Subject: Robot vacuum and mop with its own station

Hello,

We sell household appliances and want a floor robot that vacuums and mops, with a station that empties, washes, dries, refills and charges it. Our customers are families with hard floors, some rugs and little time. We plan 300,000 sets a year. It is a mid-priced product, so cost matters on every piece, but it must not look cheap.

The robot has to pass under furniture 120 mm high and between chair legs 400 mm apart, and weigh no more than 5 kg. It should drive at 0.25 m/s or more, cross 20 mm sills and find its way in the dark. We advertise 11,000 Pa of suction and 4.8 hours in quiet mode. It must mop right up to the skirting on at least one side, and keep the wet mop off rugs up to 8 mm high. It should hold 0.25 L of dust and 50 ml of water.

The station may take 450 mm of wall, 500 mm of depth with everything the robot drives on, and 600 mm of height, and weigh 12 kg at most. It needs 3.5 L of clean water, 2.5 L of dirty water and 3 L of dust. The mop is to be washed with water at 60 °C and then dried. Whatever the user empties or rinses must come out by hand, without tools.

Supply is 230 V through a standard IEC C14 inlet, 10 A. The set must pass EN 60335-1 with the parts for vacuum cleaners and battery appliances.

We have our own moulding, press and assembly shops and a toolroom. Established suppliers do rubber, foam, springs, die casting, turned parts, sheet metal, circuit boards, motors and batteries.

Please send us your proposal.

Kind regards

## Design

**What the floor and the wall space demand**

1. **Load cases.** I allow 4.1 kg for the robot (40 N) and 10.4 kg for the station. The steepest steady climb is the station's own ramp, 12° at its worst: 40 × sin 12° = 8.3 N, or 0.15 N m at each 70 mm wheel. The hardest knock is the robot driving itself under a low edge.

2. **Tower over the robot.** The robot parks under the station's works, with the two tanks side by side on top. A tank is 178 × 152 mm. Behind the tower it would make the depth 450 + 152 = 602 mm, beside it the width 409 + 152 = 561 mm. Both break the limits.

3. **Lidar sunk into the deck.** A camera needs light, so I take a lidar. From its base to its cap it needs 36 mm. Standing on the 83 mm deck it would reach 119 mm, with no room under 120 mm furniture. Sunk in, it reaches 104 mm.

**Mopping to the wall, and not on the rug**

4. **Two spinning pads, one of which swings.** Pads of 124 mm on centres 126 mm apart reach 125 mm sideways. Fixed there, they would leave 50 mm unmopped beside a wall. Two fixed pads big enough to reach the rim would be about 175 mm across and, kept inside the round body, would lie where the wheels are. So the right pad swings 64.5° on a 56 mm arm, to 184.5 mm from the centreline, 9 mm past the body.

5. **Spring out, crank in.** A torsion spring pushes the arm out with 0.21 N m, above the pad's 0.15 N m of drag, and yields at a chair leg. A gear motor draws it in by an 8 mm crank. Halfway, the crank needs about 0.27 × 8/23 = 0.1 N m, which is the motor's rating before any friction, so the draw-in has to be tried on a sample. The crank is on dead centre at both ends, so the motor holds nothing there.

6. **The spin motor also lifts.** A lift motor for each pad would add two motors and drivers. Instead, reversing the spin motor screws the spindle up 10.5 mm in 120°, while a one-way clutch holds it from turning. The pad ends 9 mm above the floor. The clutch carries 0.5 N m against a peak of 0.45 N m.

**Drives**

7. **Shared gears.** Acetal compound gears of module 0.7 serve all the trains. With 95 % for each stage:

| Axis | Motor × ratio | Gives | Needs |
|---|---|---|---|
| Wheel | 8 mN m × 33.8 | 0.22 N m | 0.20 |
| Pad | 7.5 mN m × 25.7 | 0.165 N m | 0.15 |
| Roller | 10 mN m × 7.6 | 0.065 N m | 0.06 |
| Side brush | 0.7 mN m × 17.6 | 0.011 N m | 0.008 |

   Wheel, brush and roller outputs run in 688 bearings, the pads' in pairs of 6803. The roller's margin is only 8 % and that of pads and wheels 10 %, on estimated loads, so the heat of these motors has to be measured. A wheel stall at 0.8 N m puts 0.8/0.01155 = 69 N on the last acetal pinion. That is with the drivers limiting the current to 0.85 A. If one tooth takes it at its tip, 58 N bend its 4 × 1.1 mm root on a 1.5 mm arm: 6 × 58 × 1.5/(4 × 1.1²) = 108 MPa, above acetal's yield of about 65 MPa. So the current limit must come down or the pinion become stronger before release, and that tooth needs a stall test.

8. **Sills.** Each wheel hangs on a sprung arm that drops 30 mm. Two runners under the nose meet the sill, and the bumper's underside is 21.5 mm up, its screw heads 20.7 mm. On the strip's face the heads would hang at 19.7 mm, 0.3 mm too low for a 20 mm sill, so they are sunk 1 mm. Flush, they would leave only 0.7 mm of the 2.5 mm strip under them.

**Dust and water paths**

9. **Suction.** The roller feeds a bin in the middle of the body. A bought 60 W fan rated at 11 kPa sits behind it, and foam seals both joints. The station empties the bin through a port in its floor into a 3.4 L bag. A bag is thrown away without touching the dust.

10. **Dirty water never meets a pump.** Hair and grit would foul a diaphragm pump. An air pump evacuates the dirty tank instead. The lift from sump to standpipe is 0.48 m, or 4.7 kPa, and the relief valve opens at 10 kPa.

11. **No siphon.** A full clean tank stands 0.42 m above the refill nozzle, 4.1 kPa. The nozzle's valve opens only at 15 kPa.

12. **Wet below, controls above.** Pumps, heater and valve hang under a splash shelf; the controller and power supply sit over it. Heater, emptying fan and supply take 1000 + 650 + 108 = 1758 W, or 7.6 A, plus the supply's own small loss. Charging and drying together take at most 48 + 51 = 99 W of the supply's 108 W.

**Making 300,000 sets**

- **Housings:** injection-moulded ABS, with 0.6° draft on most walls. Slides form only what lies across the draw, such as windows and hinge bores.
- **Around mains and heaters:** flame-retardant ABS for shell and back cover; flame-retardant PC-ABS for frame, service plate, fan housing and drying duct.
- **Tanks:** SAN in the station, so that the level shows; welded PP in the robot.
- **Loaded small parts:** glass-filled nylon for mop cases, spindle sleeves and motor pinions.
- **Seals:** die-cut foam for flat joints, moulded EPDM for throat and spout.
- **Metal:** stamped, nickel-plated bronze contacts, coiled stainless springs and headed guide pins.
- **Bought:** motors, fans, pumps, heaters, lidar, battery, sensors, bearings, pins, screws, filters and bag.

**Cables and hoses**

- Robot leads run over the wheel housings and round the bin, with slack at the wheel arms and the swinging drive.
- The leads to the upper shell lie in loops, so it can stand beside the chassis while they are plugged in.
- Robot tubes are 4 mm outside. Station hoses are 6 mm, and 8 mm for the drain; most of their nipples have spring clips.
- The mains lead hangs in a drip loop.

**Assembly and service**

1. Robot: fit sensors, brush drive, mop drives and swing drive to the chassis.
2. From below, add roller unit, wheel arms, caster, battery and bottom cover.
3. From above, add fan, duct, tank, bumper and main board, then the upper shell with lidar, keys and rear window.
4. Add bin and top cover, then side brush and pads.
5. Station: start with the base and its dust channel, then drying duct, bay with frame and fan, shell, tank well, service plate and back cover.
6. Add tanks, lid, drawer and tray, and set the tower on the ramp.

Tanks, tray, bag, bin and pads come out by hand. The battery unplugs from below once the side brush and the bottom cover are off. The dust channel has a screwed cover, so a blockage can be cleared.

**Check against the brief**

| Target | Verdict |
|---|---|
| Robot under 120 mm, between legs 400 mm apart | met: 104 mm; 364 mm over the brush |
| Robot 5 kg, station 12 kg | met: 4.1 and 10.4 kg |
| 0.25 m/s | met: 490°/s on a 35 mm radius is 0.30 m/s |
| 20 mm sills | to be tested for grip; missed at an angle, where the chassis's edge at 19 mm and, on the right, the side brush's hub at 6.5 mm can meet the sill before the runners do. So the firmware, still to be written, must turn the robot square to a sill before crossing; to be tested a few degrees off square too |
| Navigation in the dark | met by the lidar |
| 11,000 Pa | fan's rating; to be tested at the roller |
| 4.8 h | to be tested: 74.9 Wh allows 15.6 W on average. At rated load roller and pads alone give 7.5 + 5.7 = 13.2 W at their shafts, before motor losses, wheels, lidar and fan. So quiet mode must run them slower; their speeds have to be worked out |
| Mop to the skirting | met on the right, 9 mm past the body |
| Rugs up to 8 mm | 9 mm on a firm floor; to be tested where wheels sink in |
| Robot dust 0.25 L, water 50 ml | water met: 55 ml; dust missed: about 0.29 L gross, of which only 0.2 L lies below the inlet's edge. The bin needs 50 ml more below that edge; where the room comes from has to be worked out |
| Station 450 × 500 × 600 mm | met: 409 × 450 × 528 mm, lid shut, without plug |
| Clean 3.5 L, dirty 2.5 L, dust 3 L | met: about 4.0 L; 2.9 L before the float lifts; 3.4 L |
| Wash at 60 °C, then dry | to be tested: 1000 W gives a 40 K rise at 0.36 L/min |
| Emptying and rinsing without tools | met |
| 230 V, C14, 10 A | met: under 8 A |
| EN 60335 | to be tested |
| Mid-priced, not cheap-looking | not costed: pieces, tools and assembly have to be priced, and we need your target price. The look is to be judged on a moulded sample |

**Weak spots**

- The pads sit behind the axle, and the centre of mass is only about 6 mm ahead of it. On a hard floor I estimate 4.5 N for both pads together, less than their springs could give. Scrubbing relies on the 180 rpm. To be tested.
- There is no emergency stop. The power switch is under the top cover, and cliff and overcurrent stops are in firmware. If that hung, the roller could catch a child's fingers or the robot could drive off a stair. So all motors are fed through MOSFETs on the main board, which two things open without the firmware: either wheel-drop switch, once its wheel hangs more than 25 mm down, which a 20 mm sill doesn't reach; and a separate watchdog, once it has missed the processor's pulse for 0.1 s, or 30 mm of travel. To be tested with the firmware halted.
- Two magnet pairs must squeeze the drawer's foam until the vacuum helps. To be tested.

The model that follows doesn't yet have the larger dust bin, nor the lower current limit or stronger pinion for the wheels. Both hold up its release: you asked for 0.25 L, and a stalled wheel could break a tooth.

design.py (build123d, millimetres) builds the pieces and their assembly, and ends with product, the parts list, where each made piece names the folder of its shop programs. Its other words: bodies: what moves as one, the first standing still; joins: how the copies of a body hold; joints: a tree, each at 0 in the pose drawn; stops: copies that meet at the end of a range; loops: pins that close a linkage; couples: gears, screws, belts and cables; followers: pushed along until they touch; springs: their two ends; cables: drawn only; order: each copy with the way it comes from, and how far; show: about six seconds of the product at work; bends: pressed aside as the other moves; yearly: how many are made in a year; spec: the ratings, loads, sizes and flows of such a product; drives: what moves each axis. Part 1 of 5:

FILE: design.py
"""Robot vacuum and mop with its wash station."""

import math
from collections import namedtuple

from build123d import *


def polar(r, angle, about=(0, 0)):
    return about[0] + r * math.cos(math.radians(angle)), about[1] + r * math.sin(math.radians(angle))


def both(*points):
    """Each point and its twin on the robot's other side."""
    return [(x, side * y) for x, y in points for side in (1, -1)]


def pair(*points):
    """Each point and its twin on the station's other side."""
    return [(side * x, y) for x, y in points for side in (1, -1)]


def chain(*links):
    """Shaft centres from the output back to the motor, by centre distance and direction."""
    shafts = [(0, 0)]
    for distance, angle in links:
        shafts.append(polar(distance, angle, shafts[-1]))
    return shafts


# ---------------------------------------------------------------- common sizes
DRAFT, WALL = 0.6, 2.2
GRIP, SEAT_GRIP = 0.09, 0.05  # interference of a press fit, and of a bearing in its seat
KNURL = 0.03  # interference on a knurled pin's core; the crests, 0.25 larger, plough into the plastic and aren't drawn
GLUE = 0.1  # play in a bonded seat
PILOT, CLEAR, BOSS = 2.3, 3.4, 6.4  # for 2.9 mm thread-forming screws
SMALL_PILOT, SMALL_CLEAR, SMALL_BOSS = 1.75, 2.6, 5.6  # for 2.2 mm ones

# ---------------------------------------------------------------- robot: X forward, Y left, Z up from the floor
BODY_R, NOSE_R, SPLIT_X = 175.5, 163, -7  # rear rim, front edge of the cover, the step between them
SKIRT_Z, DECK_Z, TOP_Z, TURRET_Z = 24, 80.8, 83, 104
UNDER_DECK = DECK_Z - WALL
BELLY_Z, FLOOR_Z = 11, 19  # undersides of bottom cover and chassis
FLOOR_TOP = FLOOR_Z + WALL
BUMPER_X, BUMPER_END, BUMPER_LIP, BUMPER_WALL, BUMPER_TRAVEL = 2, 0, 6, 3, 4
SIDE_WINDOW = (-90, 34, 77, 50, 68)  # direction, from and to sideways, from and to height
FRONT_WINDOW = (0, -45, 45, 38, 58)
REAR_WINDOW = (180, -68, 68, 44, 74)
CONTACT_Y, CONTACT_Z, CONTACT_L, CONTACT_H, CONTACT_T = 47, 65, 28, 8, 0.4
CONTACT_FACE, CONTACT_R, CONTACT_BEND, CONTACT_LEG = 5.2, 2.5, 0.8, (8, 5)
REFILL_Z, REFILL_D = 52, 8
LIDAR, TURRET_D, TURRET_HOLE, TURRET_SLOT_Z = (74, 0), 79, 89, 91
TURRET_ANGLES = (60, 180, 300)
TURRET_POSTS = [polar(35, a, LIDAR) for a in TURRET_ANGLES]
KEY_X, KEY_PITCH, KEY_D, BEZEL = 137, 17.5, 15.4, (20, 54)
KEYS = [(KEY_X, k * KEY_PITCH) for k in (-1, 0, 1)]
KEY_SCREWS, KEY_BOARD_Z = both((KEY_X, 31)), 70.5
SHELL_POSTS, SHELL_POST_Z = both((-135, 90), (-18, 152), (88, 126), (133, 76)), 75.6
COVER_MAGNETS, MAGNET_Z = both((-128, 30), (96, 84)), DECK_Z - 2
POWER_SWITCH, SWITCH_PITCH, SWITCH_Z = (18, -80), 22, 73.8
SWITCH_SCREWS = [(POWER_SWITCH[0] + s * SWITCH_PITCH / 2, POWER_SWITCH[1]) for s in (1, -1)]
COVER_SCREWS = [(124, 32), (124, -32), (80, 120), (80, -120), (96, 102)]
TAB_Y, TAB_W, TAB_END, TAB_Z = 53, 22, 131, FLOOR_TOP + 0.3  # bumper guides
TAB_POSTS, BUMPER_SPRING_Y, VANE_Y, GATE_X, SPRING_SEAT_X = both((142, TAB_Y)), 47, 59, 124, 116
END_TABS, END_POSTS = (24, 48, 147.5, 172), both((34, 154))  # guides of the bumper's ends
GUIDE_WASHER = 1.5  # keeps the points of the guides' screws inside the chassis
BUMPER_SPRING_Z = FLOOR_TOP + 3.3
STRIP_SCREWS, STRIP_SEAT = [polar(171.9, a, (BUMPER_X, 0)) for a in (-84, -48, -24, 24, 48, 84)], TAB_Z + 1  # sunk, the heads clear a 20 mm sill
CLIFFS, CLIFF = [(*p, 0) for p in both((149, 32))] + [(*p, 90) for p in both((10, 148))], (8, 14, 10)
CARPET_SENSOR, SPEAKER, PUMP = (110, 102), (-144, -48), (-142, 48)
EYE, EYE_BOX = (153, 0), (10, 36, 14)  # structured-light unit
WALL_EYE, WALL_EYE_BOX = (51, -138.5), (24, 9, 9)
BATTERY = (73.5, 111.5, -52, 80, 13.4, 51.4)
BOARD_Z, BOARD_T = 57, 1.6
BATTERY_PLUG, BATTERY_WINDOW = (92.5, 88, 30), (83.5, 101.5, 78, 93)  # the pack is unplugged from below
DOCK_EYES, DOCK_EYE_BOX, DOCK_EYE_R = pair((22, 62)), (12, 9, 10), 170.4  # behind the rear window
BOARD_OUTLINE = [(78, -84), (120, -84), (144, -52), (144, 52), (120, 84), (78, 84)]
MAIN_SOCKETS = {"battery": (85.5, 76, 180), "fan": (101, 76, 180), "contacts": (114.5, 79.5, 0), "left wheel": (82.5, 58, 90), "docking": (82.5, 31, 90), "left mop": (124.5, 66, 90), "roller": (131, 55, 90),
                "left sensors": (139.5, 43.5, 90), "obstacle": (132.5, 42.5, 90), "lidar": (82.5, -30, 90), "right wheel": (82.5, -57, 90), "swing": (82.5, -73, 90), "right mop": (94, -79.5, 0),
                "side brush": (106, -79.5, 0), "speaker": (114, -79.5, 0), "pump": (92, -55, 90), "power switch": (118, -68, 90), "right sensors": (126.5, -57, 90), "keys": (139, -43.5, 90)}  # x, y, turn
BOARD_SCREWS, BOARD_RESTS, SHIELD_SEAT = both((84, 44), (134, 30)), [(111, 74), (111, -73)], 0.8
WELL, WELL_STEP_X, WELL_STEP_Z = (-41.5, 31, -69.5, 69.5), -8.5, 52.7  # bin well
THROAT, DUST_PORT, SPOUT_Z = (7, 23, -28, 28), (-30.5, -12.5, 30, 64), 4.5
RUNNER_Y, RUNNER_Z, RUNNER_HEEL = 22.6, 4, 53  # the runners lift the nose and the roller's guard over a 20 mm sill
BIN_Z, BIN_STEP, BIN_TOP, BIN_WALL = 23.4, WELL_STEP_Z + 1.4, 78, 1.6
FILTER_X, FILTER_Y, FILTER_T, FILTER_Z = -39.5, 48, 8, 56
BIN_CATCH, CATCH_PLAY = (-11, 1, 58, 66), (0.5, 0.1)  # windows through which finger and thumb press the lid's catches in; play sideways and upward
FAN, FAN_D, FAN_Z, FAN_CUSHION, DUCT_Z, DUCT_TOP = (-90, 0), 68, (23, 52), 2.5, 53.8, 72
FAN_INLET, GRILLE_PITCH, GRILLE_BAR = 34, 8.5, 1.6  # bars keep fingers from the impeller while the bin is out
DUCT_SCREWS = both((-55, 34)) + [(-128, -20)]
TANK, TANK_TOP = (-97, -36, 109.5, 141), 60
TANK_SCREW, TANK_PORTS = (-102, 121), [(x, 127) for x in (-68, -50, -86)]  # outlet, inlet and overflow
TUBE, NIPPLE, NIPPLE_BORE, CLIP_W = 4, 3.6, 1.9, 3  # 4 x 2.5 silicone tube

# Gearing, module 0.7: the trains share their pinions and compound gears
MODULE, SHIFT, BACKLASH = 0.7, 0.3, 0.14
SMALL_Z, SLEEVE_Z = 12, 48
GEARS = {"Large gear": 33, "Middle gear": 28, "Small gear": 23}  # each with a pinion of SMALL_Z
BIG_Z = GEARS["Large gear"]
LAST, STAGE, SECOND, THIRD = (MODULE * (SMALL_Z + count) / 2 for count in (SLEEVE_Z, *GEARS.values()))
IDLE = MODULE * (BIG_Z - 2 * SHIFT)
CASE_WALL, CASE_H, LID_TOP, LUG_Z = 2, 13, 15, 11
GEAR_Z, GEAR_L, FACE = 3, 9, 4
LOBE, MOTOR_LOBE = 14.8, 14.4
HEX, HEX_END = 6.9, -13
Motor = namedtuple("Motor", "d length boss boss_h shaft reach pitch thread")
WHEEL_MOTOR, MOP_MOTOR = Motor(24.4, 34, 6.5, 1.7, 2, 10.5, 17, 3), Motor(24.4, 31, 6.5, 1.7, 2, 10.5, 17, 3)  # 370 cans
ROLLER_MOTOR, BRUSH_MOTOR = Motor(27.7, 37.8, 10, 2, 2.3, 12, 16, 2.5), Motor(24.4, 12.3, 6, 1.2, 2, 8, 17, 2)  # a 385 and a 300 can
THREAD_PITCH = {2: 0.4, 2.5: 0.45, 3: 0.5}
Train = namedtuple("Train", "shafts lobes lugs motor turn on_lid")


def train(shafts, lugs, motor, turn, on_lid, first=LOBE, nose=()):
    lobes = [(*p, r) for p, r in zip(shafts, [first] + [LOBE] * (len(shafts) - 2) + [MOTOR_LOBE])] + list(nose)
    return Train(shafts, lobes, [polar(lobes[k][2] + 1.7, angle, lobes[k]) for k, angle in lugs], motor, turn, on_lid)


# Drive wheels
AXLE_X, WHEEL_R, WHEEL_W, WHEEL_Y, RIM_R, TREADS = 8, 35, 20, 107.5, 31, 18
ARM_PIVOT, ARM_DROP, ARM_PIN = (56, -14), 30, 55
ARM_HOOK, ARM_HORN = (66, 35), [(46, 16), (62, 39), (70, 39), (60, -12)]
WHEEL_TRAIN = train(chain((STAGE, -25), (STAGE, 45), (SECOND, 0), (THIRD, 21)), [(0, 230)], WHEEL_MOTOR, 100, False, nose=[(*ARM_PIVOT, 6)])
WHEEL_TRAIN.lugs.extend([(38, -18.6), (27, 21.5)])
ARM_ROOF, BULKHEAD = 62, (89.5, 91.7)
ARM_SPRING_Y, ARM_ANCHOR_X = WHEEL_Y - LID_TOP + 1, -11
DROP_SWITCH = (29.9, 137.3, 33.1)  # the motor of a hanging wheel presses its lever in by 1.7
# Roller
ROLLER_X, ROLLER_Z, ROLLER_R = 20, 18, 19  # on a floor it floats 1 mm above its stop
ROLLER_Y, ROLLER_ENDS, CORE_D, FIN_ANGLE = 73.7, (-7, -153), 20, 21
CHAMBER_R, CHAMBER_Z, CHAMBER_TOP, CHAMBER_END, BAY_ROOF = 20.5, 13.2, 42, -88.7, 50.5
FLOAT_PIVOT, FLOAT, TRUNNION = (55, 21.5), 8, 5
DOG, DOG_END = 11, -18  # the square that drives the roller
ROLLER_NOSE = (FLOAT_PIVOT[0] - ROLLER_X, ROLLER_Z - FLOAT_PIVOT[1])
ROLLER_TRAIN = train(chain((STAGE, -10), (IDLE, -92), (STAGE, -25)), [(0, 180), (3, -120)], ROLLER_MOTOR, 65, False, nose=[(*ROLLER_NOSE, 5)])
ROLLER_TRAIN.lugs.insert(1, (33, -13))
LATCH_X, LATCH_Y, HOOK_X, GUARD_PEGS = 45.6, (-50, 40), -3.7, [(44.8, -70), (44.8, 58)]
# Side brush and caster
BRUSH, BRUSH_R, BRUSH_TURN, CASE_Z = (103, -108), 80, 36, 25
BRUSH_Z, TUFT_T = 6.5, 1.7  # the hub and its tufts' roots stay above the runners
BRUSH_TRAIN = train(chain((STAGE, 46), (STAGE, 112), (SECOND, 165)), [(0, 200), (1, 15), (3, 135)], BRUSH_MOTOR, 80, True)
CASTER, CASTER_D, CASTER_W, TRAIL, CASTER_ROOF = (138, 0), 22, 14, 6, 32
# Mop pads: the right one swings out about SWING
PAD_D, PAD_BACK_D, PLATE_D, PAD_Z, PLATE_Z = 124, 105, 92, (-1.5, 3.5), 5  # a floor pushes the pads up against their springs
SWING, SWING_ARM, SWING_IN, SWING_OUT = (-46, -88), 56, 153.5, 218
FIXED_PIVOT = (SWING[0], -SWING[1])
MOP_TRAIN = train(chain((LAST, 28), (STAGE, -15), (SECOND, -100)), [(1, 88), (2, 42), (3, -115)], MOP_MOTOR, 0, True, first=20, nose=[(SWING_ARM, 0, 6)])
LIFT, LIFT_TURN, CAM_Z, CAM_PIN, STUB = 9 - PAD_Z[0], 120, 21, 2.5, 7  # lifted 9 above the floor
CLUTCH, CLUTCH_Z, CAP_SCREWS = (10, 8, 6), 67.5, both((0, 17.4))  # outside, length and bore of the lift's one-way clutch
DRIP_R, DRIP_ANGLE, DRIP_D = 33, 73, 5.6  # each mop case carries its nozzle over the slots of its pad plate
DRIP = polar(DRIP_R, DRIP_ANGLE)
# A torsion spring swings the right pad out and lets it yield; a crank, on dead centre at both ends, draws it in
HALF_SWING, CRANK_R, CRANK_PIN, CRANK_ANGLE = (SWING_OUT - SWING_IN) / 2, 8, 4, 9
CRANK, CRANK_TURN = polar(CRANK_R / math.sin(math.radians(HALF_SWING)), CRANK_ANGLE, SWING), 180 + 2 * HALF_SWING
VANE_R, VANE_LAG = 18, 13  # the arm's vane, which reports it home
SWING_SCREWS, BRACKET_Z, SWING_MOTOR_Z = [(-14, -77.5), (-38, -102.3)], 43.5, 48.6
Torsion = namedtuple("Torsion", "wire r turns pitch leg start end preload")
SWING_SPRING, SWING_SPRING_Z = Torsion(1.5, 5.9, 12, 1.6, 17, 230, 270, 115), BRACKET_Z + WALL + 0.8  # 0.21 N m out, 0.34 N m in

# ---------------------------------------------------------------- station: x right, y back, z up
WIDTH, DEPTH, HEIGHT, CORNER, SKIN = 409, 280, 528, 50, 3.4
SEAM_Y, POST_Y, BAY_R, BAY_Y, BAY_Z, BASE_Z = 218, 37, 183, 42, 133, 16
PANEL_X, PANEL_Z, PANEL_R, LIGHT = 182, 314, 28, (15, 2.6, 303.5)
BAND_Z, BAND_END, LID_Z, RIM_Z, SIDE_TOP = 505.5, 86, 519, 518.4, 513
RAMP_Y, RAMP_R, TRACK, TRACK_PITCH, RAMP_PEGS = -165, 54, (90, 148), 6, pair((165, 46))
GUIDES, GUIDE_Z = pair((181, 56)), (54, 78)
BOWLS, BASIN_Y, BASIN_R, BASIN_FLOOR, TRAY_RIM, SCOOP = pair((63, 141)), 146, 68, 2.3, 12, 13
TAB_AT, OPENING = (0, BASIN_Y - BASIN_R + 0.6), (134, 41)  # the tray's tab; half width and top of the gap under the bay's wall
DOCK_X, DOCK_Z, DOCK_Y, NOZZLES = 55, 56, 223, pair((40, 26))
# Docked, the robot's wheels lie behind the tracks' crest and its caster on the ramp; what it meets is placed from there
CREST, REST, DOCK_TILT = (16.5, 21.5), (35, BASE_Z + 0.3), 4.3
DOCKED = Plane(Pos(0, REST[0], REST[1] + WHEEL_R) * Rot(DOCK_TILT, 0, 0) * Rot(0, 0, -90) * Pos(-AXLE_X, 0, -WHEEL_R))
PIN_AT, REFILL_AT = DOCKED.from_local_coords((-math.sqrt(BODY_R**2 - CONTACT_Y**2), CONTACT_Y, CONTACT_Z)), DOCKED.from_local_coords((-BODY_R, 0, REFILL_Z))
CHARGE_PINS, PIN_L, PIN_STROKE, REFILL_L, REFILL_SQUEEZE = pair((CONTACT_Y, PIN_AT.Z)), 20, 2, 19, 1.3
PIN_Y, REFILL_Y = PIN_AT.Y - PIN_STROKE + PIN_L, REFILL_AT.Y - REFILL_SQUEEZE + REFILL_L
COLLAR, COLLAR_SQUEEZE = (*DUST_PORT[2:], *(DOCKED.from_local_coords((x, 0, SPOUT_Z)).Y for x in DUST_PORT[1::-1])), 0.7
LINK_AT, LINK_D, REFILL_CUP = DOCKED.from_local_coords((-BODY_R, *DOCK_EYES[0])), 8, 14
APRON_Y, APRON_SLOPE, APRON_Z = 44, 24, 34.5  # the apron chocks the wheels, then rises with the top of the pads
# The station's inside
BAY_POSTS, FRAME_FEET, FRAME_HEADS = pair((190, 120), (190, 190)), pair((150, 60), (118, 160)), pair((160, 70), (160, 165))
FRAME, FRAME_Y, PARTITION_X = (-181, 181, 143, 293), (30, 204.5), -36
FRAME_RIBS_X, FRAME_RIBS_Y, ROOF_RIB = (16, 84, 134), (52, 80, 104, 128, 150), 12
CHANNEL_SCREWS, TRAY_FLOAT, TRAY_LEAD = [(6, 58), (142, 52), (172, 130), (172, 240), (120, 240)], (0, 215.5), (62, 236)
GATE_TAB = (15, SKIN + 2.4, 2 * SKIN + 2.4)  # half width, front and back of the tab by which the shell is filled, behind the trim band
SHELL_EARS, PANEL_SCREWS = pair((150, 326), (189, 170)), [(x, z) for x in (-10, 150) for z in (165, 270)]
DRAIN, LEVEL_SENSOR, DRAWER_MAGNETS = (-50, 242), (16, 8, 4), [(30, 302), (120, 302)]
HOSE, HOSE_NIPPLE, DRAIN_HOSE = 6, 4.8, 8  # 6 x 4 and 8 x 5 silicone hose
RISER, RISER_D, RISER_Z = (146, 236), 36, 250
SPOUT_Y, HOLDER_Y, BAG_COLLAR, BAG_SENSOR = 174, FRAME_Y[1] - 12, (44, 56, 2), (132, 226)
VAC, VAC_D, VAC_Y, BAG_OUTLET = (-107, 218), 112, (80, 200), (-6, 218)
VAC_SCREWS, SUCTION_SCREWS = [polar(73, a, VAC) for a in (45, 135, 225, 315)], [(-48, 250), (-48, 186)]
BACK_RIB, WELL_FOOT = (-72, 166, DEPTH - SKIN - 0.2), (0, 118, FRAME[3] - 0.65)  # they back up the cover and carry the tanks' weight; the melt enters at their ends
PLATE_SCREWS, PLATE_Y = [(-140, 283), (0, 283), (100, 283)], 207.5
BACK_POSTS_LOW, BACK_POSTS_HIGH, BACK_POST_Y = [(-166, 205), (112, 160)], pair((160, 496)), 268
TUB, TUB_Z, TANK_WALL = (-186, 186, 38, 198), 325, 2.8
TANKS, TANK_SIZE, TANK_Z, TANK_RIM = pair((92, 118)), (178, 152), 329, 502
GASKET_T, LID_SEAT, LATCH_Z = 3, TANK_RIM + 2, TANK_RIM - 9  # the latched lid squeezes its foam gasket by a third
TANK_LID_TOP, GRIP_WELL, HANDLE, RELIEF_AT = TANK_RIM + 4.4, (100, 60, 24), (124, 20, 4), (-60, -50)
PORT_Y, PORT_X, FLOAT_AT, STANDPIPE_Z = 52, 36, (0, -50), TANK_RIM - 18
HINGE_Y, HINGE_Z, HINGE_X, LID_OPEN, LID_EAVE = 272, 522, 110, 95, HEIGHT - 2.3
KNUCKLE, HINGE_LUG, HINGE_PIN = 16, 9, 35
STOP_Y = HINGE_Y + (LID_EAVE - HINGE_Z) * math.sin(math.radians(LID_OPEN)) + (DEPTH - HINGE_Y) * math.cos(math.radians(LID_OPEN)) + 0.05  # the open lid's rear edge lies on the well's lip
DRY_DUCT, DRY_TOP, DRY_LEDGE, BLOWER = (-26, 26, 240, 268), 150, 126, (34, 212)
BLOWER_SCREWS, DRY_SCREWS = [(32, 268), (80, 178)], pair((34, 254))
SUPPLY, CONTROLLER, CONTROLLER_SIZE = (72, 440), (-108, 440), (120, 84)
CONTROLLER_SCREWS = [(CONTROLLER[0] + i * 54, CONTROLLER[1] + k * 36) for i in (-1, 1) for k in (-1, 1)]
STATION_SOCKETS = {"supply": (-53, 14, 90), "contacts": (-54.5, -7.2, 90), "beacon": (-30, 36, 0), "lamp": (-19, 36, 0), "sensors": (-5, 36, 0), "link": (-42, 36, 0), "tray and bag": (-54.5, -20, 90),
                   **{name: (-42 + 11 * k, -36, 0) for k, name in enumerate(("air heater", "blower", "water pump", "air pump", "valve"))}}
MAINS_SOCKETS = {"power supply": (44, 25), "water heater": (44, 9), "emptying fan": (44, -9), "inlet": (44, -25)}
PUMPS, HEATER, VALVE, INLET = [(-20, 350), (-84, 350)], (92, 350), (-146, 350), (-100, 90)
UNIT_Y, SHELF_Z, SHELF_Y, TEE, TEE_ARM, VALVE_PITCH = PLATE_Y + 9, 388, 246, (-104, 284), 11, 9
EARS = {SUPPLY: 70, PUMPS[0]: 20, PUMPS[1]: 20, HEATER: 58, VALVE: 18}  # half the distance of each unit's screws

LEAN, YAW, STAND = 76, -8, (274, -140)


# ---------------------------------------------------------------- sketches
def flat(edges):
    face = Face(Wire(edges))
    return face if face.normal_at().Z > 0 else -face


def outline(*corners):
    """A closed sketch through corners (x, y) or (x, y, radius)."""
    points, runs = [Vector(*c[:2]) for c in corners], []
    for k, corner in enumerate(corners):
        p, r = points[k], corner[2] if len(corner) > 2 else 0
        a, b = (points[k - 1] - p).normalized(), (points[(k + 1) % len(points)] - p).normalized()
        half = math.acos(max(-1, min(1, a.dot(b)))) / 2
        runs.append((p + a * (r / math.tan(half)), p + (a + b).normalized() * (r / math.sin(half) - r), p + b * (r / math.tan(half))) if r > 0 else (p,))
    edges = []
    for run, after in zip(runs, runs[1:] + runs[:1]):
        edges += [Edge.make_three_point_arc(*run)] if len(run) == 3 else []
        edges += [Edge.make_line(run[-1], after[0])] if (run[-1] - after[0]).length > 1e-6 else []
    return flat(edges)


def rect(x0, x1, y0, y1, r=0, grow=0):
    (x0, x1), (y0, y1) = sorted((x0, x1)), sorted((y0, y1))
    return outline(*[(x, y, r + grow if r else 0) for x, y in ((x0 - grow, y0 - grow), (x1 + grow, y0 - grow), (x1 + grow, y1 + grow), (x0 - grow, y1 + grow))])


def block(w, h, at=(0, 0), r=0, grow=0):
    return rect(at[0] - w / 2, at[0] + w / 2, at[1] - h / 2, at[1] + h / 2, r, grow)


def disc(d, at=(0, 0)):
    return flat([Edge.make_circle(d / 2, Plane((at[0], at[1], 0)))])


def discs(d, points):
    return [disc(d, p) for p in points]


def ring(outer, inner, at=(0, 0)):
    return disc(outer, at) - disc(inner, at)


def hexagon(across):
    return outline(*[polar(across / math.sqrt(3), 60 * k) for k in range(6)])


def sector(r0, r1, a0, a1, about=(0, 0)):
    outer, inner = ([polar(r, a, about) for a in (a0, (a0 + a1) / 2, a1)] for r in (r1, r0))
    return flat([Edge.make_three_point_arc(*outer), Edge.make_line(outer[2], inner[2]), Edge.make_three_point_arc(*inner[::-1]), Edge.make_line(inner[0], outer[0])])


def hull(lobes, grow=0):
    """The outline that a belt takes round circles (x, y, radius)."""
    lobes = [(x, y, r + grow) for x, y, r in lobes]
    outermost = [max(lobes, key=lambda c: c[0] * math.cos(t) + c[1] * math.sin(t) + c[2]) for t in (math.radians(k + 0.3) for k in range(360))]
    touched = [c for k, c in enumerate(outermost) if c != outermost[k - 1]]
    normal = lambda a, b: math.degrees(math.atan2(b[1] - a[1], b[0] - a[0]) - math.acos((a[2] - b[2]) / math.dist(a[:2], b[:2])))
    edges = []
    for k, c in enumerate(touched):
        after = touched[(k + 1) % len(touched)]
        start = normal(touched[k - 1], c)
        sweep = (normal(c, after) - start) % 360
        edges.append(Edge.make_three_point_arc(*[polar(c[2], start + f * sweep, c) for f in (0, 0.5, 1)]))
        edges.append(Edge.make_line(polar(c[2], start + sweep, c), polar(after[2], start + sweep, after)))
    return flat(edges)


def slot(a, b, width):
    return hull([(*a, width / 2), (*b, width / 2)])


def teeth(count, shift):
    """Involute teeth of 20 degrees, one of them on +x."""
    pressure, pitch = math.radians(20), MODULE * count / 2
    base, tip, root = pitch * math.cos(pressure), pitch + MODULE * (1 + shift), pitch - MODULE * (1.25 - shift)
    involute = lambda r: math.tan(t := math.acos(min(base / r, 1))) - t
    half = lambda r: math.degrees((MODULE * (math.pi / 2 + 2 * shift * math.tan(pressure)) - BACKLASH / 2) / (2 * pitch) + involute(pitch) - involute(r))
    low = max(base, root)
    radii, edges = (low, (low + tip) / 2, tip), []
    for k in range(count):
        a, step = 360 * k / count, 360 / count
        up, down = [polar(r, a - half(r)) for r in radii], [polar(r, a + half(r)) for r in radii[::-1]]
        floor = [polar(root, a + half(low)), polar(root, a + step - half(low))]
        edges += [Edge.make_three_point_arc(*up), Edge.make_line(up[2], down[0]), Edge.make_three_point_arc(*down)]
        path = [down[2], *floor, polar(low, a + step - half(low))] if low > root else floor
        edges += [Edge.make_line(p, q) for p, q in zip(path, path[1:])]
    return flat(edges)


# ---------------------------------------------------------------- features, made in the open BuildPart
def prisms(sketches, z0, z1, draft=DRAFT, on=Plane.XY):
    """Sketches drawn at z0 and extruded to z1, narrowing by the draft."""
    solids = []
    for face in [f for s in (sketches if isinstance(sketches, list) else [sketches]) for f in s.faces()]:
        solid = Solid.extrude(Pos(0, 0, z0) * face, (0, 0, z1 - z0))
        if draft:
            sides = [f for f in solid.faces() if abs(f.normal_at().Z) < 0.5]
            solid = solid.draft(sides, Plane((0, 0, z0), z_dir=(0, 0, z1 - z0)), draft)
        solids.append(on.location * solid)
    return solids


def pad(sketches, z0, z1, draft=DRAFT, on=Plane.XY):
    add(prisms(sketches, z0, z1, draft, on))


def pocket(sketches, z0, z1, draft=DRAFT, on=Plane.XY):
    add(prisms(sketches, z0, z1, draft, on), mode=Mode.SUBTRACT)


def trim(sketches, z0, z1, draft=0, on=Plane.XY):
    add(prisms(sketches, z0, z1, draft, on), mode=Mode.INTERSECT)


def holes(points, d, z0, z1, on=Plane.XY):
    pocket(discs(d, points), z0, z1, 0, on)


def pilots(points, d, mouth, floor, on=Plane.XY):
    """Deep holes on tapered pins."""
    pocket(discs(d + taper(8), points), mouth, floor, on=on)


def seats(points, d, mouth, floor, grip=3, on=Plane.XY):
    """Bores that are straight for `grip` from their floor, with a lead-in above."""
    start = floor + math.copysign(grip, mouth - floor)
    holes(points, d, start, floor, on)
    pocket(discs(d, points), start, mouth, -1.5, on)


def turned(*profile, at=(0, 0), mode=Mode.ADD, on=Plane.XY):
    """A profile of corners (radius, z) or (radius, z, corner radius), revolved about an upright axis."""
    add(on.location * Pos(*at) * Solid.revolve(Plane.XZ * outline(*profile), 360, Axis.Z), mode=mode)


def taper(height, draft=DRAFT):
    return abs(height) * math.tan(math.radians(draft))


def bosses(points, z0, z1, d=BOSS, pilot=PILOT, back=None, on=Plane.XY):
    """Screw bosses from z0 to their tips at z1. Tall ones are cored from the wall's far face at `back`."""
    way = math.copysign(1, z1 - z0)
    pad(discs(d + 2 * taper(z1 - z0), points), z0, z1, on=on)
    if back is None:
        pilots(points, pilot, z1, z1 - way * min(abs(z1 - z0), 8 * pilot), on)
    else:
        core = max(3.2, abs(z1 - back) / 12)
        if core + 3 > d + 0.6:
            pad(discs(core + 3 + 2 * taper(z1 - z0), points), z0, z1 - 8 * way, on=on)
        pilots(points, pilot, z1, z1 - 10 * way, on)
        pocket(discs(core + 2 * taper(z1 - back), points), back, z1 - 10 * way, on=on)


def cups(points, d, face, seat, wall=WALL, clear=CLEAR, on=Plane.XY):
    """Sunk seats for screw heads, from the outer face down to `seat`."""
    way = math.copysign(1, seat - face)
    pad(discs(d + 2 * wall, points), face + way * 0.5, seat + way * wall, on=on)
    pocket(discs(d, points), face, seat, on=on)
    holes(points, clear, seat, seat + way * wall, on)


def upright(angle, about=(0, 0)):
    """A sketch plane across a level direction: x sideways, y up, z outward."""
    return Plane((*about, 0), x_dir=(*polar(1, angle + 90), 0), z_dir=(*polar(1, angle), 0))


SIDE = Plane.XZ  # sketches in x and z; heights on it are -y


# ================================================================ robot: skin
def plan(inset=0, rear=BODY_R):
    """The robot's outline without its bumper."""
    wing = outline((SPLIT_X - inset + 4, -NOSE_R + 4), (SPLIT_X - inset - 2, -BODY_R - 4), (-200, -200), (-200, 200), (SPLIT_X - inset - 2, BODY_R + 4), (SPLIT_X - inset + 4, NOSE_R - 4))
    return (disc(2 * (rear - inset)) & wing) + disc(2 * (NOSE_R - inset))


def window(size, grow=0):
    return rect(*size[1:], 3, grow)


def make_top_cover():
    shape = plan(taper(DECK_Z - SKIRT_Z)).face()
    with BuildPart() as cover:
        pad(shape.fillet_2d(3, [v for v in shape.vertices() if abs(v.Y) > 100]), DECK_Z, TOP_Z, 5)
        fillet(cover.faces().sort_by(Axis.Z)[-1].edges(), 1.6)
        pocket([disc(TURRET_HOLE, LIDAR), block(*BEZEL, (KEY_X, 0), BEZEL[0] / 2, 0.3)], TOP_Z, DECK_Z, 2)
        pad([ring(9, 6 + GLUE, p) for p in COVER_MAGNETS], DECK_Z, MAGNET_Z, 0)
    return cover.part


def make_upper_shell():
    with BuildPart() as shell:
        pad(plan(), SKIRT_Z, DECK_Z)
        pocket(plan(WALL), SKIRT_Z, UNDER_DECK)
        pocket(rect(SPLIT_X + 3.5, 200, -200, 200), SKIRT_Z, 62, 3)  # the front skirt ends above the sensors
        pad(ring(2 * NOSE_R + 8, 2 * NOSE_R - 3) & rect(BUMPER_END + 2, 200, -200, 200), 62, 62 + WALL, 2)  # floor of the gap behind the bumper
        pocket(rect(36, 78, -170, -130), 61, 74, 3)  # sight of the wall sensor
        pocket(window(REAR_WINDOW, 0.05), 150, 180, 0, upright(180))
        pad(ring(TURRET_HOLE - 4, TURRET_D + 2, LIDAR), DECK_Z, TOP_Z - 1, 3)
        pad(block(*BEZEL, (KEY_X, 0), BEZEL[0] / 2), DECK_Z, TOP_Z, 2)
        pocket(discs(KEY_D + 0.5, KEYS), UNDER_DECK, TOP_Z)
        pocket([disc(61, LIDAR), rect(*WELL, 5, 0.2), block(14.4, 8.4, POWER_SWITCH)], UNDER_DECK, DECK_Z, 0)
        pad(discs(5.2, SWITCH_SCREWS), UNDER_DECK, SWITCH_Z)
        pilots(SWITCH_SCREWS, SMALL_PILOT, SWITCH_Z, DECK_Z - 0.8)
        holes(TURRET_POSTS, SMALL_CLEAR, UNDER_DECK, DECK_Z)
        cups(SHELL_POSTS, 6.6, DECK_Z, SHELL_POST_Z + WALL)
        pad(discs(12.6, COVER_MAGNETS), UNDER_DECK, MAGNET_Z - 1.6)
        pad(discs(9, COVER_MAGNETS), UNDER_DECK, MAGNET_Z - 3.4)
        holes(COVER_MAGNETS, 9.5, DECK_Z, MAGNET_Z)
        holes(COVER_MAGNETS, 6 + GLUE, MAGNET_Z, MAGNET_Z - 2)
        bosses(KEY_SCREWS, UNDER_DECK, KEY_BOARD_Z + BOARD_T, 5, SMALL_PILOT)
        pad([rect(-150, -46, y - 0.6, y + 0.6) for y in (-16, 16)] + [rect(-121, -119.8, -60, 60), rect(115, 116.2, -110, 110)], UNDER_DECK, UNDER_DECK - 3)
    return shell.part


def bumper_wall(outer, inner):
    """The bumper's drafted wall between two depths under its outside."""
    return [(BODY_R - depth - taper(z - SKIRT_Z), z) for depth, z in ((outer, SKIRT_Z), (outer, TOP_Z), (inner, TOP_Z), (inner, SKIRT_Z))]


def make_bumper():
    centre, top = (BUMPER_X, 0), BODY_R - taper(TOP_Z - SKIRT_Z)
    with BuildPart() as bumper:
        turned((BODY_R, SKIRT_Z), (top, TOP_Z, 2), (top - BUMPER_LIP, TOP_Z), (top - BUMPER_LIP, TOP_Z - WALL), (top - BUMPER_WALL, TOP_Z - WALL), (BODY_R - BUMPER_WALL, SKIRT_Z), at=centre)
        trim(rect(BUMPER_END, 200, -200, 200), SKIRT_Z, TOP_Z, DRAFT)
        pocket([outline(*[(BUMPER_END + x, s * (BODY_R + y)) for x, y in ((-1, -1.4), (9, 0.2), (9, 3), (-1, 3))]) for s in (1, -1)], SKIRT_Z, TOP_Z, -DRAFT)  # bevelled ends
        pad(discs(5.2, STRIP_SCREWS), TOP_Z - WALL, SKIRT_Z, 0.5)
        pilots(STRIP_SCREWS, SMALL_PILOT, SKIRT_Z, SKIRT_Z + 14)
        for size in (SIDE_WINDOW, FRONT_WINDOW):
            pocket(window(size, 0.05), 140, 180, 0, upright(size[0], centre))
    return bumper.part


def pane(size, wall=BUMPER_WALL):
    """A flush pane with a welding flange behind the wall; its axis is the wall's."""
    with BuildPart() as flange:
        turned(*bumper_wall(wall, wall + 1.2))
        trim(window(size, 1.8), 150, 180, DRAFT, upright(0))
    with BuildPart() as glass:
        turned(*bumper_wall(0, wall))
        trim(window(size, 0.05), 150, 180, DRAFT, upright(0))
        add(flange.part)
    return glass.part


def make_side_window():
    return pane(SIDE_WINDOW)


def make_front_window():
    return pane(FRONT_WINDOW)


CONTACT_ANGLE = math.degrees(math.asin(CONTACT_Y / BODY_R))
CONTACT_SEAT = BODY_R - 1.1


def make_rear_window():
    with BuildPart() as panel:
        add(pane(REAR_WINDOW, WALL))
        for side in (1, -1):
            pocket(block(CONTACT_L, CONTACT_H, (0, CONTACT_Z), 3, 0.3), CONTACT_SEAT, 180, 0, upright(side * CONTACT_ANGLE))
            pocket(block(12, CONTACT_H + GLUE, (side * (CONTACT_Y - 0.6), CONTACT_Z)), 150, 180, 0, upright(0))
        holes([(0, REFILL_Z)], REFILL_D + GLUE, 160, 180, upright(0))
        pad([block(*DOCK_EYE_BOX[:2], p, grow=1.4) for p in DOCK_EYES], DOCK_EYE_R + 2, DOCK_EYE_R - 3, 0, upright(0))  # cradles of the docking sensors
        pocket([block(*DOCK_EYE_BOX[:2], p, grow=GLUE / 2) for p in DOCK_EYES], DOCK_EYE_R, DOCK_EYE_R - 3, 0, upright(0))
    return panel.part


def make_charging_contact():
    """A plated strip; its two legs are potted in the rear window and take the lead."""
    half, bend, (width, leg) = CONTACT_H / 2, CONTACT_BEND + CONTACT_T, CONTACT_LEG
    with BuildPart() as contact:
        pad(block(CONTACT_L, CONTACT_FACE, r=CONTACT_R), 0, CONTACT_T, 0)
        section = outline((-half, -leg), (-half, CONTACT_T, bend), (half, CONTACT_T, bend), (half, -leg), (half - CONTACT_T, -leg), (half - CONTACT_T, 0, CONTACT_BEND), (CONTACT_T - half, 0, CONTACT_BEND), (CONTACT_T - half, -leg))
        pad(section, -width / 2, width / 2, 0, Plane.YZ)
    return contact.part


def make_turret_cap():
    r, rim = TURRET_D / 2, TURRET_Z - 0.8
    with BuildPart() as cap:
        turned((r, TURRET_SLOT_Z), (r - 0.25, rim, 1.2), (32.5, rim), (31, TURRET_Z), (0, TURRET_Z), (0, TURRET_Z - WALL), (31, TURRET_Z - WALL), (32.5, rim - WALL), (r - WALL - 0.2, rim - WALL), (r - WALL, TURRET_SLOT_Z), at=LIDAR)
        pad([Pos(*LIDAR) * Rot(0, 0, a) * rect(30, r - 0.6, -1.6, 1.6, 1) for a in TURRET_ANGLES], TURRET_Z - WALL, DECK_Z)  # blades brace the posts against knocks
        bosses(TURRET_POSTS, rim - WALL, DECK_Z, 4.6, SMALL_PILOT)
        holes([polar(30, a, LIDAR) for a in (0, 120, 240)], 1.2, TURRET_Z - 3, TURRET_Z)  # microphones
    return cap.part


def make_keypad():
    """Translucent silicone under a dark coat; the lamp shines through its etched icons, which are left off."""
    mat = UNDER_DECK - 1
    with BuildPart() as keypad:
        pad(block(20, 72, (KEY_X, 0), 5), mat, UNDER_DECK, 0)
        pad(discs(KEY_D, KEYS), UNDER_DECK, TOP_Z + 0.1, 1)
        pocket([ring(KEY_D - 2.4, 4, p) for p in KEYS], mat, TOP_Z - 1.7, 1)
        pad(discs(3.6, KEYS), mat, KEY_BOARD_Z + BOARD_T + 4.55, 1)
        holes(KEY_SCREWS, 4.7, mat, UNDER_DECK)
    return keypad.part


# ================================================================ robot: chassis
ARM_X, ARM_Z = AXLE_X + ARM_PIVOT[0], WHEEL_R + ARM_PIVOT[1]
PAD_AT = {1: polar(SWING_ARM, -SWING_IN, FIXED_PIVOT), -1: polar(SWING_ARM, SWING_OUT, SWING)}
FIXED_CASE, SWUNG_CASE = Pos(*PAD_AT[1], CASE_Z) * Rot(0, 0, 180 - SWING_IN), Pos(*PAD_AT[-1], CASE_Z) * Rot(0, 0, SWING_OUT - 180)
BRUSH_CASE = Pos(*BRUSH, CASE_Z)
LEFT_DRIP, OVERFLOW = tuple((FIXED_CASE * Pos(*DRIP)).position)[:2], polar(DRIP_R, 150, PAD_AT[1])
CASE_SCREWS = [tuple((case * Pos(*lug)).position)[:2] for case, gears in ((FIXED_CASE, MOP_TRAIN), (BRUSH_CASE, BRUSH_TRAIN)) for lug in gears.lugs]


def horn_stop():
    """Where the horn of a dropped wheel arm meets the end of its slot."""
    a, b = (Vector(x - ARM_PIVOT[0], z - ARM_PIVOT[1]).rotate(Axis.Z, ARM_DROP) for x, z in ARM_HORN[:2])
    return min(ARM_X + a.X + (b.X - a.X) * (z - ARM_Z - a.Y) / (b.Y - a.Y) for z in (ARM_ROOF, ARM_ROOF + WALL))


def cliff(at, grow=0):
    return Pos(*at[:2]) * Rot(0, 0, at[2]) * block(*CLIFF[:2], grow=grow)


def swing_slot(width, ahead=0):
    ends = (SWING_IN - ahead, SWING_OUT - ahead)
    return sector(SWING_ARM - width / 2, SWING_ARM + width / 2, *ends, SWING) + discs(width, [polar(SWING_ARM, a, SWING) for a in ends])


def hoods(grow):
    """The rooms that open downward, each with the height of its roof."""
    rooms = [(rect(-6.2, 70, -BULKHEAD[0], BULKHEAD[0], 1, grow), BAY_ROOF), (rect(*BATTERY[:4], 1, grow + 0.6), BATTERY[5] + 0.3), (disc(42 + 2 * grow, CASTER), CASTER_ROOF)]
    for s in (1, -1):
        rooms += [(rect(AXLE_X - 39, AXLE_X + 38, s * (WHEEL_Y - 0.5), s * (WHEEL_Y + 23.5), 3, grow), 72),
                  (rect(AXLE_X - 22, 79.5, s * BULKHEAD[1], s * (WHEEL_Y + 2), 1, grow), ARM_ROOF),
                  (rect(33.5, 75, s * (WHEEL_Y - 2), s * (WHEEL_Y + 35.4), 6, grow), ARM_ROOF - 3),
                  (rect(DROP_SWITCH[0] - 5.8, 44, s * (DROP_SWITCH[1] - 3.2), s * (DROP_SWITCH[1] + 3.2), 0.5, grow), DROP_SWITCH[2] + 6.4)]
    return rooms


def arch(at, width):
    """A bearing notch that is open below."""
    return hull([(*at, width / 2), (at[0], at[1] - 12, width / 2 + 0.15)])

def make_chassis():
    pin_end = BULKHEAD[0] + ARM_PIN + 0.3
    gaps = [block(80, TAB_W + 0.5, (160, s * TAB_Y)) for s in (1, -1)] + [rect(END_TABS[0] - BUMPER_TRAVEL - 1, END_TABS[1] + 1, s * 150, s * 180) for s in (1, -1)] + [sector(150, 170, -57, -29)]
    front_wall = (ring(2 * NOSE_R - 1, 2 * NOSE_R - 7.6) & rect(0, 200, -200, 200)) - gaps
    with BuildPart() as chassis:
        pad(plan(0.2, BODY_R - WALL - 0.3) + disc(2 * NOSE_R + 8.6) - [rect(SPLIT_X - 4.5, 10, s * 162.6, s * 180) for s in (1, -1)], FLOOR_Z, FLOOR_TOP, 2)
        pad(front_wall & rect(0, 200, -TAB_Y, TAB_Y), FLOOR_TOP, 34)
        pad(front_wall - rect(0, 200, -TAB_Y, TAB_Y), FLOOR_TOP, 60.5)
        pad(ring(2 * BODY_R - 6, 2 * BODY_R - 10) & rect(-200, SPLIT_X - 6, -200, 200), FLOOR_TOP, CASE_Z - 0.5)
        # hoods over wheels, roller, battery and caster, and the bin well
        add([s for room, roof in hoods(WALL) for s in prisms(room, FLOOR_TOP - 0.5, roof + WALL)] + prisms(rect(*WELL, 5, 2.4), FLOOR_TOP, UNDER_DECK))
        pad([block(9, 5, (ARM_X, s * (pin_end - 0.3))) for s in (1, -1)], FLOOR_TOP, ARM_Z + 4.2)
        pocket(rect(*WELL, 5, 0.2), UNDER_DECK, WELL_STEP_Z)
        pocket(rect(WELL[0] + 0.2, WELL_STEP_X, WELL[2] + 0.2, WELL[3] - 0.2, 4.8), WELL_STEP_Z, FLOOR_TOP)
        add([s for room, roof in hoods(0) for s in prisms(room, FLOOR_Z, roof)], mode=Mode.SUBTRACT)
        pocket(block(10, 2 * FILTER_Y + 1.2, (WELL[0] - 1, 0)), UNDER_DECK, DUCT_Z)  # air to the fan
        pocket([rect(*THROAT, 5), rect(34.5, 68.8, 30, 87), rect(6, 40, 72.6, 87)], BAY_ROOF - 0.5, WELL_STEP_Z + 0.5, 0)
        pocket(rect(6, 68.8, 87, BULKHEAD[0] - 0.4), BAY_ROOF - 0.5, ARM_ROOF + 4, 0)
        # wheel arms: pivots, stops, spring anchors, lead holes
        for s in (1, -1):
            pocket(arch((ARM_X, ARM_Z), 4.2), -s * (BULKHEAD[0] - 1), -s * pin_end, 0, SIDE)
            pocket(arch(FLOAT_PIVOT, TRUNNION + 0.2), -s * (BULKHEAD[0] - 1), -s * (BULKHEAD[1] + 1), 0, SIDE)
        pad([rect(AXLE_X - 1, AXLE_X + 1, s * 91, s * (WHEEL_Y - 4)) for s in (1, -1)], ARM_ROOF, WHEEL_R + LOBE + 0.4)
        pocket([rect(horn_stop(), 78.8, s * (BULKHEAD[1] + 0.5), s * (ARM_SPRING_Y + 1.6)) for s in (1, -1)], ARM_ROOF - 0.5, ARM_ROOF + WALL, 0)
        pad(discs(4.2, both((ARM_ANCHOR_X - 2, ARM_SPRING_Y))), ARM_ROOF + WALL, 74.5)
        pocket([block(6.2, 5.4, p, 1) for p in both((DROP_SWITCH[0] - 2.2, DROP_SWITCH[1]))], DROP_SWITCH[2] + 6, DROP_SWITCH[2] + 9, 0)  # passes a 2-way JST PH plug
        pocket([block(14, 8, p, 2) for p in both((64, 129))], ARM_ROOF - 3, ARM_ROOF, 0)  # passes a 5-way JST PH plug
        # mop drives and side brush
        pocket([disc(30.6, PAD_AT[1]), disc(DRIP_D + 1.4, LEFT_DRIP), swing_slot(30.3), swing_slot(DRIP_D + 1.6, 2 * (90 - DRIP_ANGLE)), disc(21, BRUSH), rect(*DUST_PORT, 3)], FLOOR_Z, FLOOR_TOP, 0)
        pad(discs(7.6, CASE_SCREWS) + [disc(9, FIXED_PIVOT)], FLOOR_TOP, CASE_Z)
        pad(disc(9, SWING), FLOOR_TOP, CASE_Z - 0.15)
        holes([SWING, FIXED_PIVOT], 4 - KNURL, FLOOR_Z, CASE_Z)
        holes(CASE_SCREWS, SMALL_CLEAR, FLOOR_Z, CASE_Z)
        holes(CASE_SCREWS, 4.8, FLOOR_Z, FLOOR_TOP)
        bosses(SWING_SCREWS, FLOOR_TOP, BRACKET_Z, SMALL_BOSS, SMALL_PILOT)
        # caster stem
        pad(disc(8.4, CASTER), CASTER_ROOF + WALL, CASTER_ROOF + 11)
        pad(disc(8.4, CASTER), CASTER_ROOF, CASTER_ROOF - 1)
        holes([CASTER], 4.15, CASTER_ROOF - 1, CASTER_ROOF + 7)
        pocket(disc(4.15, CASTER), CASTER_ROOF + 7, CASTER_ROOF + 11, -1)
        # bumper guides and spring seats
        pad(discs(BOSS, TAB_POSTS + END_POSTS), FLOOR_TOP, SKIRT_Z + 0.3, 0)
        holes(TAB_POSTS + END_POSTS, SMALL_PILOT, FLOOR_Z, SKIRT_Z + 0.3)
        pad([rect(112.6, 123, s * (BUMPER_SPRING_Y - 4.8), s * (BUMPER_SPRING_Y + 4.8)) - rect(SPRING_SEAT_X, 124, s * (BUMPER_SPRING_Y - 3.2), s * (BUMPER_SPRING_Y + 3.2)) for s in (1, -1)], FLOOR_TOP, 28.5)
        # posts and seats
        bosses(SHELL_POSTS, FLOOR_TOP, SHELL_POST_Z, back=FLOOR_Z)
        bosses(DUCT_SCREWS, FLOOR_TOP, DUCT_Z, back=FLOOR_Z)
        bosses(BOARD_SCREWS[2:], FLOOR_TOP, BOARD_Z, SMALL_BOSS, SMALL_PILOT, FLOOR_Z)
        bosses(BOARD_SCREWS[:2], BATTERY[5] + 0.9, BOARD_Z, SMALL_BOSS, SMALL_PILOT)
        pad(disc(3.6, BOARD_RESTS[0]), BATTERY[5] + 1.3, BOARD_Z)  # takes the push on the plugs
        pad([rect(-58, -46, y - 0.7, y + 0.7) for y in (TANK[2] - 0.9, TANK[3] + 0.9)], FLOOR_TOP, CASE_Z - 0.5)  # they locate the tank
        bosses([TANK_SCREW], FLOOR_TOP, TANK_TOP, back=FLOOR_Z)
        pad(discs(BOSS, COVER_SCREWS), FLOOR_TOP, FLOOR_Z + 11)
        pilots(COVER_SCREWS, PILOT, FLOOR_Z, FLOOR_Z + 9)
        pad([cliff(c, 1.5) for c in CLIFFS] + [disc(15, CARPET_SENSOR), disc(31, SPEAKER), disc(29, PUMP), disc(FAN_D + 4, FAN)], FLOOR_TOP, FLOOR_TOP + 3, 0)
        pocket([cliff(c, GLUE / 2) for c in CLIFFS] + [disc(12 + GLUE, CARPET_SENSOR)], FLOOR_Z, FLOOR_TOP + 3, 0)
        pocket([disc(28 + GLUE, SPEAKER), disc(26 + GLUE, PUMP), disc(FAN_D + 0.4, FAN)], FLOOR_TOP, FLOOR_TOP + 3, 0)
        pocket([block(22, 3, (-146, y), 1.4) for y in range(-21, 22, 7)], FLOOR_Z, FLOOR_TOP, 0)  # exhaust
        holes([polar(7, a, SPEAKER) for a in range(0, 360, 60)], 3, FLOOR_Z, FLOOR_TOP)
        holes([OVERFLOW], TUBE - 0.2, FLOOR_Z, FLOOR_TOP)  # grips the tube that leads a full tank's surplus onto the left pad
        pocket([rect(NOSE_R - 1.2, 170, s * (RUNNER_Y - 1.6), s * (RUNNER_Y + 1.6)) for s in (1, -1)], FLOOR_Z, FLOOR_TOP, 0)
        pocket(rect(*BATTERY_WINDOW, 2), FLOOR_Z, BATTERY[5] + WALL + 0.5, 0)
    return chassis.part


def make_bottom_cover():
    edge, top = 49, BELLY_Z + WALL
    with BuildPart() as runners:
        for z in (RUNNER_Z, FLOOR_TOP):
            pad([rect(edge + 1, 180, s * (RUNNER_Y - 1.3), s * (RUNNER_Y + 1.3)) for s in (1, -1)], FLOOR_Z, z)
        trim(outline((edge + 2, top - 1), (RUNNER_HEEL, RUNNER_Z), (144, RUNNER_Z, 8), (170, FLOOR_TOP - 0.2), (NOSE_R - 0.8, FLOOR_TOP - 0.2), (NOSE_R - 0.9, FLOOR_Z - 0.5), (NOSE_R - 3, FLOOR_Z - 0.5), (NOSE_R - 11, top - 1)), -30, 30, on=SIDE)
    with BuildPart() as cover:
        turned((0, BELLY_Z), (NOSE_R - 9, BELLY_Z), (NOSE_R - 0.3, FLOOR_Z), (NOSE_R - 3.5, FLOOR_Z), (NOSE_R - 9.8, top), (0, top))
        trim(rect(edge, 200, -200, 200), FLOOR_Z, BELLY_Z, 2)
        pad([rect(50.5, 68, s * BULKHEAD[0], s * BULKHEAD[1]) for s in (1, -1)] + [rect(58, 67, s * 140.5, s * 142.7) for s in (1, -1)], top, FLOOR_Z)  # keepers of the pivots
        turned((0, BELLY_Z), (NOSE_R - 9, BELLY_Z), (NOSE_R - 0.3, FLOOR_Z), (0, FLOOR_Z), mode=Mode.INTERSECT)
        pad([rect(*BATTERY[:4], 1, 2.2) - rect(*BATTERY[:4], 1, 0.5)], top, FLOOR_Z)
        pocket([rect(40, 67, s * (BULKHEAD[1] + 0.3), s * (WHEEL_Y + 0.8)) for s in (1, -1)] + [rect(40, 60, ROLLER_Y - 4.8, BULKHEAD[0] - 0.3), rect(40, 61, CHAMBER_END - 0.5, CHAMBER_END + 3.6)], BELLY_Z, top, 0)
        pocket([disc(41.4, CASTER), disc(20, BRUSH), disc(13, CARPET_SENSOR)] + [cliff(c) for c in CLIFFS[:2]], BELLY_Z, FLOOR_Z, 0)
        cups(COVER_SCREWS, 6.4, BELLY_Z, FLOOR_Z - WALL, WALL)
        add(runners.part.solids())
    return cover.part


def make_emptying_spout():
    """A soft skirt that lands on the station's collar."""
    with BuildPart() as spout:
        pad(rect(*DUST_PORT, 3, 4), FLOOR_Z, FLOOR_Z - 1.2, 0)
        pad(rect(*DUST_PORT, 3, 1.8), FLOOR_Z, SPOUT_Z, 1)
        pocket(rect(*DUST_PORT, 3, 0.2), FLOOR_Z, SPOUT_Z, 1)
    return spout.part


def make_bumper_strip():
    centre, z = (BUMPER_X, 0), BUMPER_SPRING_Z
    with BuildPart() as strip:
        tabs = [rect(TAB_END, 172, s * (TAB_Y - TAB_W / 2), s * (TAB_Y + TAB_W / 2)) & disc(2 * BODY_R - 4, centre) for s in (1, -1)]
        tabs += [rect(*END_TABS[:2], s * END_TABS[2], s * END_TABS[3]) & disc(2 * BODY_R - 4, centre) for s in (1, -1)]
        pad((ring(2 * BODY_R, 2 * BODY_R - 15, centre) & rect(BUMPER_END, 200, -200, 200)) + tabs, SKIRT_Z, TAB_Z, 2)
        pocket([slot(p, (p[0] + BUMPER_TRAVEL, p[1]), BOSS + play) for posts, play in ((TAB_POSTS, 0.2), (END_POSTS, 0.8)) for p in posts], TAB_Z, SKIRT_Z, 0)
        holes(STRIP_SCREWS, SMALL_CLEAR, TAB_Z, SKIRT_Z)
        holes(STRIP_SCREWS, 5, TAB_Z, STRIP_SEAT)
        pad([rect(TAB_END, TAB_END + 2, s * (TAB_Y - 10), s * (TAB_Y + 10)) for s in (1, -1)], SKIRT_Z, 30)
        pad([rect(TAB_END - 3, TAB_END + 1, s * (BUMPER_SPRING_Y - 1.5), s * (BUMPER_SPRING_Y + 1.5)) for s in (1, -1)], SKIRT_Z, z + 1.8, 0)  # spring pegs
        pad([rect(GATE_X + 2, TAB_END + 1, s * (VANE_Y - 0.7), s * (VANE_Y + 0.7)) for s in (1, -1)], SKIRT_Z, 29)  # vanes of the light gates
    return strip.part


def make_caster_fork():
    z, top = CASTER_D / 2, CASTER_ROOF - 1.2
    with BuildPart() as fork:
        turned((0, top), (18.5, top, 3), (20, 13.5), (17.9, 13.5), (16.6, top - 2, 1.5), (0, top - 2))
        pad([rect(-TRAIL - 7, 8, s * (CASTER_W / 2 + 0.1), s * (CASTER_W / 2 + 2.9)) for s in (1, -1)], top - 2, z - 4)
        pad(disc(8, (0, 0)), top - 2, top - 7.5)
        holes([(0, 0)], 4 - KNURL, top, top - 6)
        holes([(-TRAIL, z)], 3 - KNURL, -12, 12, SIDE)
    return fork.part


def make_caster_wheel():
    r, w = CASTER_D / 2, CASTER_W / 2
    with BuildPart() as wheel:
        turned((1.6, -w), (3.6, -w), (3.8, -1), (r - 2.9, -1), (r - 2.6, 0.6 - w), (r - 1, 0.6 - w), (r, 0), (r - 1, w - 0.6), (r - 2.6, w - 0.6), (r - 2.9, 1), (3.8, 1), (3.6, w), (1.6, w))
    return wheel.part


# ================================================================ robot: gears and their cases
def pinion(bore):
    with BuildPart() as gear:
        pad(disc(6), GEAR_Z + FACE, GEAR_Z, 1)
        pad(teeth(SMALL_Z, SHIFT), GEAR_Z + FACE, GEAR_Z + GEAR_L, 0)
        holes([(0, 0)], bore - KNURL, GEAR_Z, GEAR_Z + GEAR_L)  # pressed on the motor's knurled shaft
    return gear.part


def make_motor_pinion():
    return pinion(WHEEL_MOTOR.shaft)


def make_roller_pinion():
    return pinion(ROLLER_MOTOR.shaft)


def compound_gear(count):
    with BuildPart() as gear:
        pad(teeth(count, -SHIFT), 0, FACE, 0)
        pad(teeth(SMALL_Z, SHIFT), FACE, GEAR_L, 0)
        pocket(ring(MODULE * count - 6, 6), 0, FACE - 2.2, 3)
        holes([(0, 0)], 2.2, 0, GEAR_L)
    return gear.part


def make_large_gear():
    return compound_gear(GEARS["Large gear"])


def make_middle_gear():
    return compound_gear(GEARS["Middle gear"])


def make_small_gear():
    return compound_gear(GEARS["Small gear"])


def make_output_gear():
    with BuildPart() as gear:
        pad(teeth(BIG_Z, -SHIFT), GEAR_Z, GEAR_Z + FACE, 0)
        pocket(ring(17, 7.4), GEAR_Z + FACE, GEAR_Z + 2.2, 3)
        pad(disc(6.6), GEAR_Z + FACE, GEAR_Z + GEAR_L)
        pad(disc(5), GEAR_Z + GEAR_L, LID_TOP, 0)
        pad(disc(10.4), GEAR_Z, CASE_WALL, 0)
        pad(disc(8.04), CASE_WALL, -3, 0)  # seat of a 688 bearing
        pad(hexagon(HEX), -3, HEX_END)
        pilots([(0, 0)], PILOT, HEX_END, HEX_END + 10)
        pocket(disc(3.2), LID_TOP, HEX_END + 10)
    return gear.part


def motor_holes(gears, z0, z1):
    holes(gears.shafts[-1:], gears.motor.boss + 0.1, z0, z1)
    holes([polar(gears.motor.pitch / 2, gears.turn + a, gears.shafts[-1]) for a in (0, 180)], gears.motor.thread + 0.3, z0, z1)


def case_features(gears, bearing=16, through=0, pilot=SMALL_PILOT):
    """The tray of a gear train: pin seats, screw lugs and the seat of the output bearing."""
    pins = gears.shafts[1:-1]
    pad(hull(gears.lobes), 0, CASE_H)
    pocket(hull(gears.lobes, 0.1 - CASE_WALL), CASE_H, CASE_WALL)
    pad(discs(SMALL_BOSS, gears.lugs), 0, LUG_Z)
    holes(gears.lugs, 7.6, LUG_Z, CASE_H)
    pilots(gears.lugs[through:], pilot, LUG_Z, 0)
    if through:
        pilots(gears.lugs[:through], SMALL_CLEAR, LUG_Z, 0)
    pad(discs(5, pins), CASE_WALL, GEAR_Z - 0.15, 0)
    holes(pins, 1.98, 0, GEAR_Z)
    covered = lambda p: not gears.on_lid and math.dist(p, gears.shafts[-1]) < gears.motor.d / 2 + 1.8
    pad(discs(3.4, [p for p in pins[bool(through):] if not covered(p)]), 0, -0.8, 0)  # a cap, the motor or the roller's chamber shuts each pin in
    pad(disc(bearing + 4), 0, -4.4)
    seats([(0, 0)], bearing - SEAT_GRIP, CASE_WALL, -3)
    holes([(0, 0)], bearing - 3, -3, -4.4)
    if not gears.on_lid:
        motor_holes(gears, 0, CASE_WALL)


def lid_features(gears, stub=True):
    pins = gears.shafts[1:-1]
    pad(hull(gears.lobes), LID_TOP, CASE_H, 2)
    pad(discs(7.4, gears.lugs), LID_TOP, LUG_Z)
    holes(gears.lugs, 4.7, LID_TOP, CASE_H)
    holes(gears.lugs, SMALL_CLEAR, CASE_H, LUG_Z)
    pad(discs(5, pins) + [disc(7.4)] * stub, CASE_H, GEAR_Z + GEAR_L + 0.15, 0)
    holes(pins, 2.15, LUG_Z, LID_TOP - 0.95)
    if stub:
        holes([(0, 0)], 5.2, LUG_Z, LID_TOP)
    if gears.on_lid:
        motor_holes(gears, CASE_H, LID_TOP)


def wheel_case(hand):
    with BuildPart() as case:
        case_features(WHEEL_TRAIN)
        pad(disc(8.6, ARM_PIVOT), CASE_WALL, CASE_H)
        seats([ARM_PIVOT], 4 - KNURL, CASE_H, 0, 7)
        pocket([slot(WHEEL_TRAIN.lugs[0], (0, 0), 5.4), slot(WHEEL_TRAIN.lugs[2], (30, 4), 5.4)], LUG_Z, CASE_H, 0)  # blunts the wall beside the lid's lugs
        if hand < 0:
            mirror(about=Plane.XZ, mode=Mode.REPLACE)
    return case.part


def wheel_lid(hand):
    with BuildPart() as lid:
        pad(outline(*ARM_HORN), LID_TOP, CASE_H, 0)  # the horn that the spring pulls
        lid_features(WHEEL_TRAIN)
        pad(disc(8, ARM_PIVOT), LID_TOP, LID_TOP + 0.6, 0)
        holes([ARM_PIVOT], 4.3, CASE_H, LID_TOP + 1)
        holes([ARM_HOOK], 2.4, CASE_H, LID_TOP)
        if hand < 0:
            mirror(about=Plane.XZ, mode=Mode.REPLACE)
    return lid.part
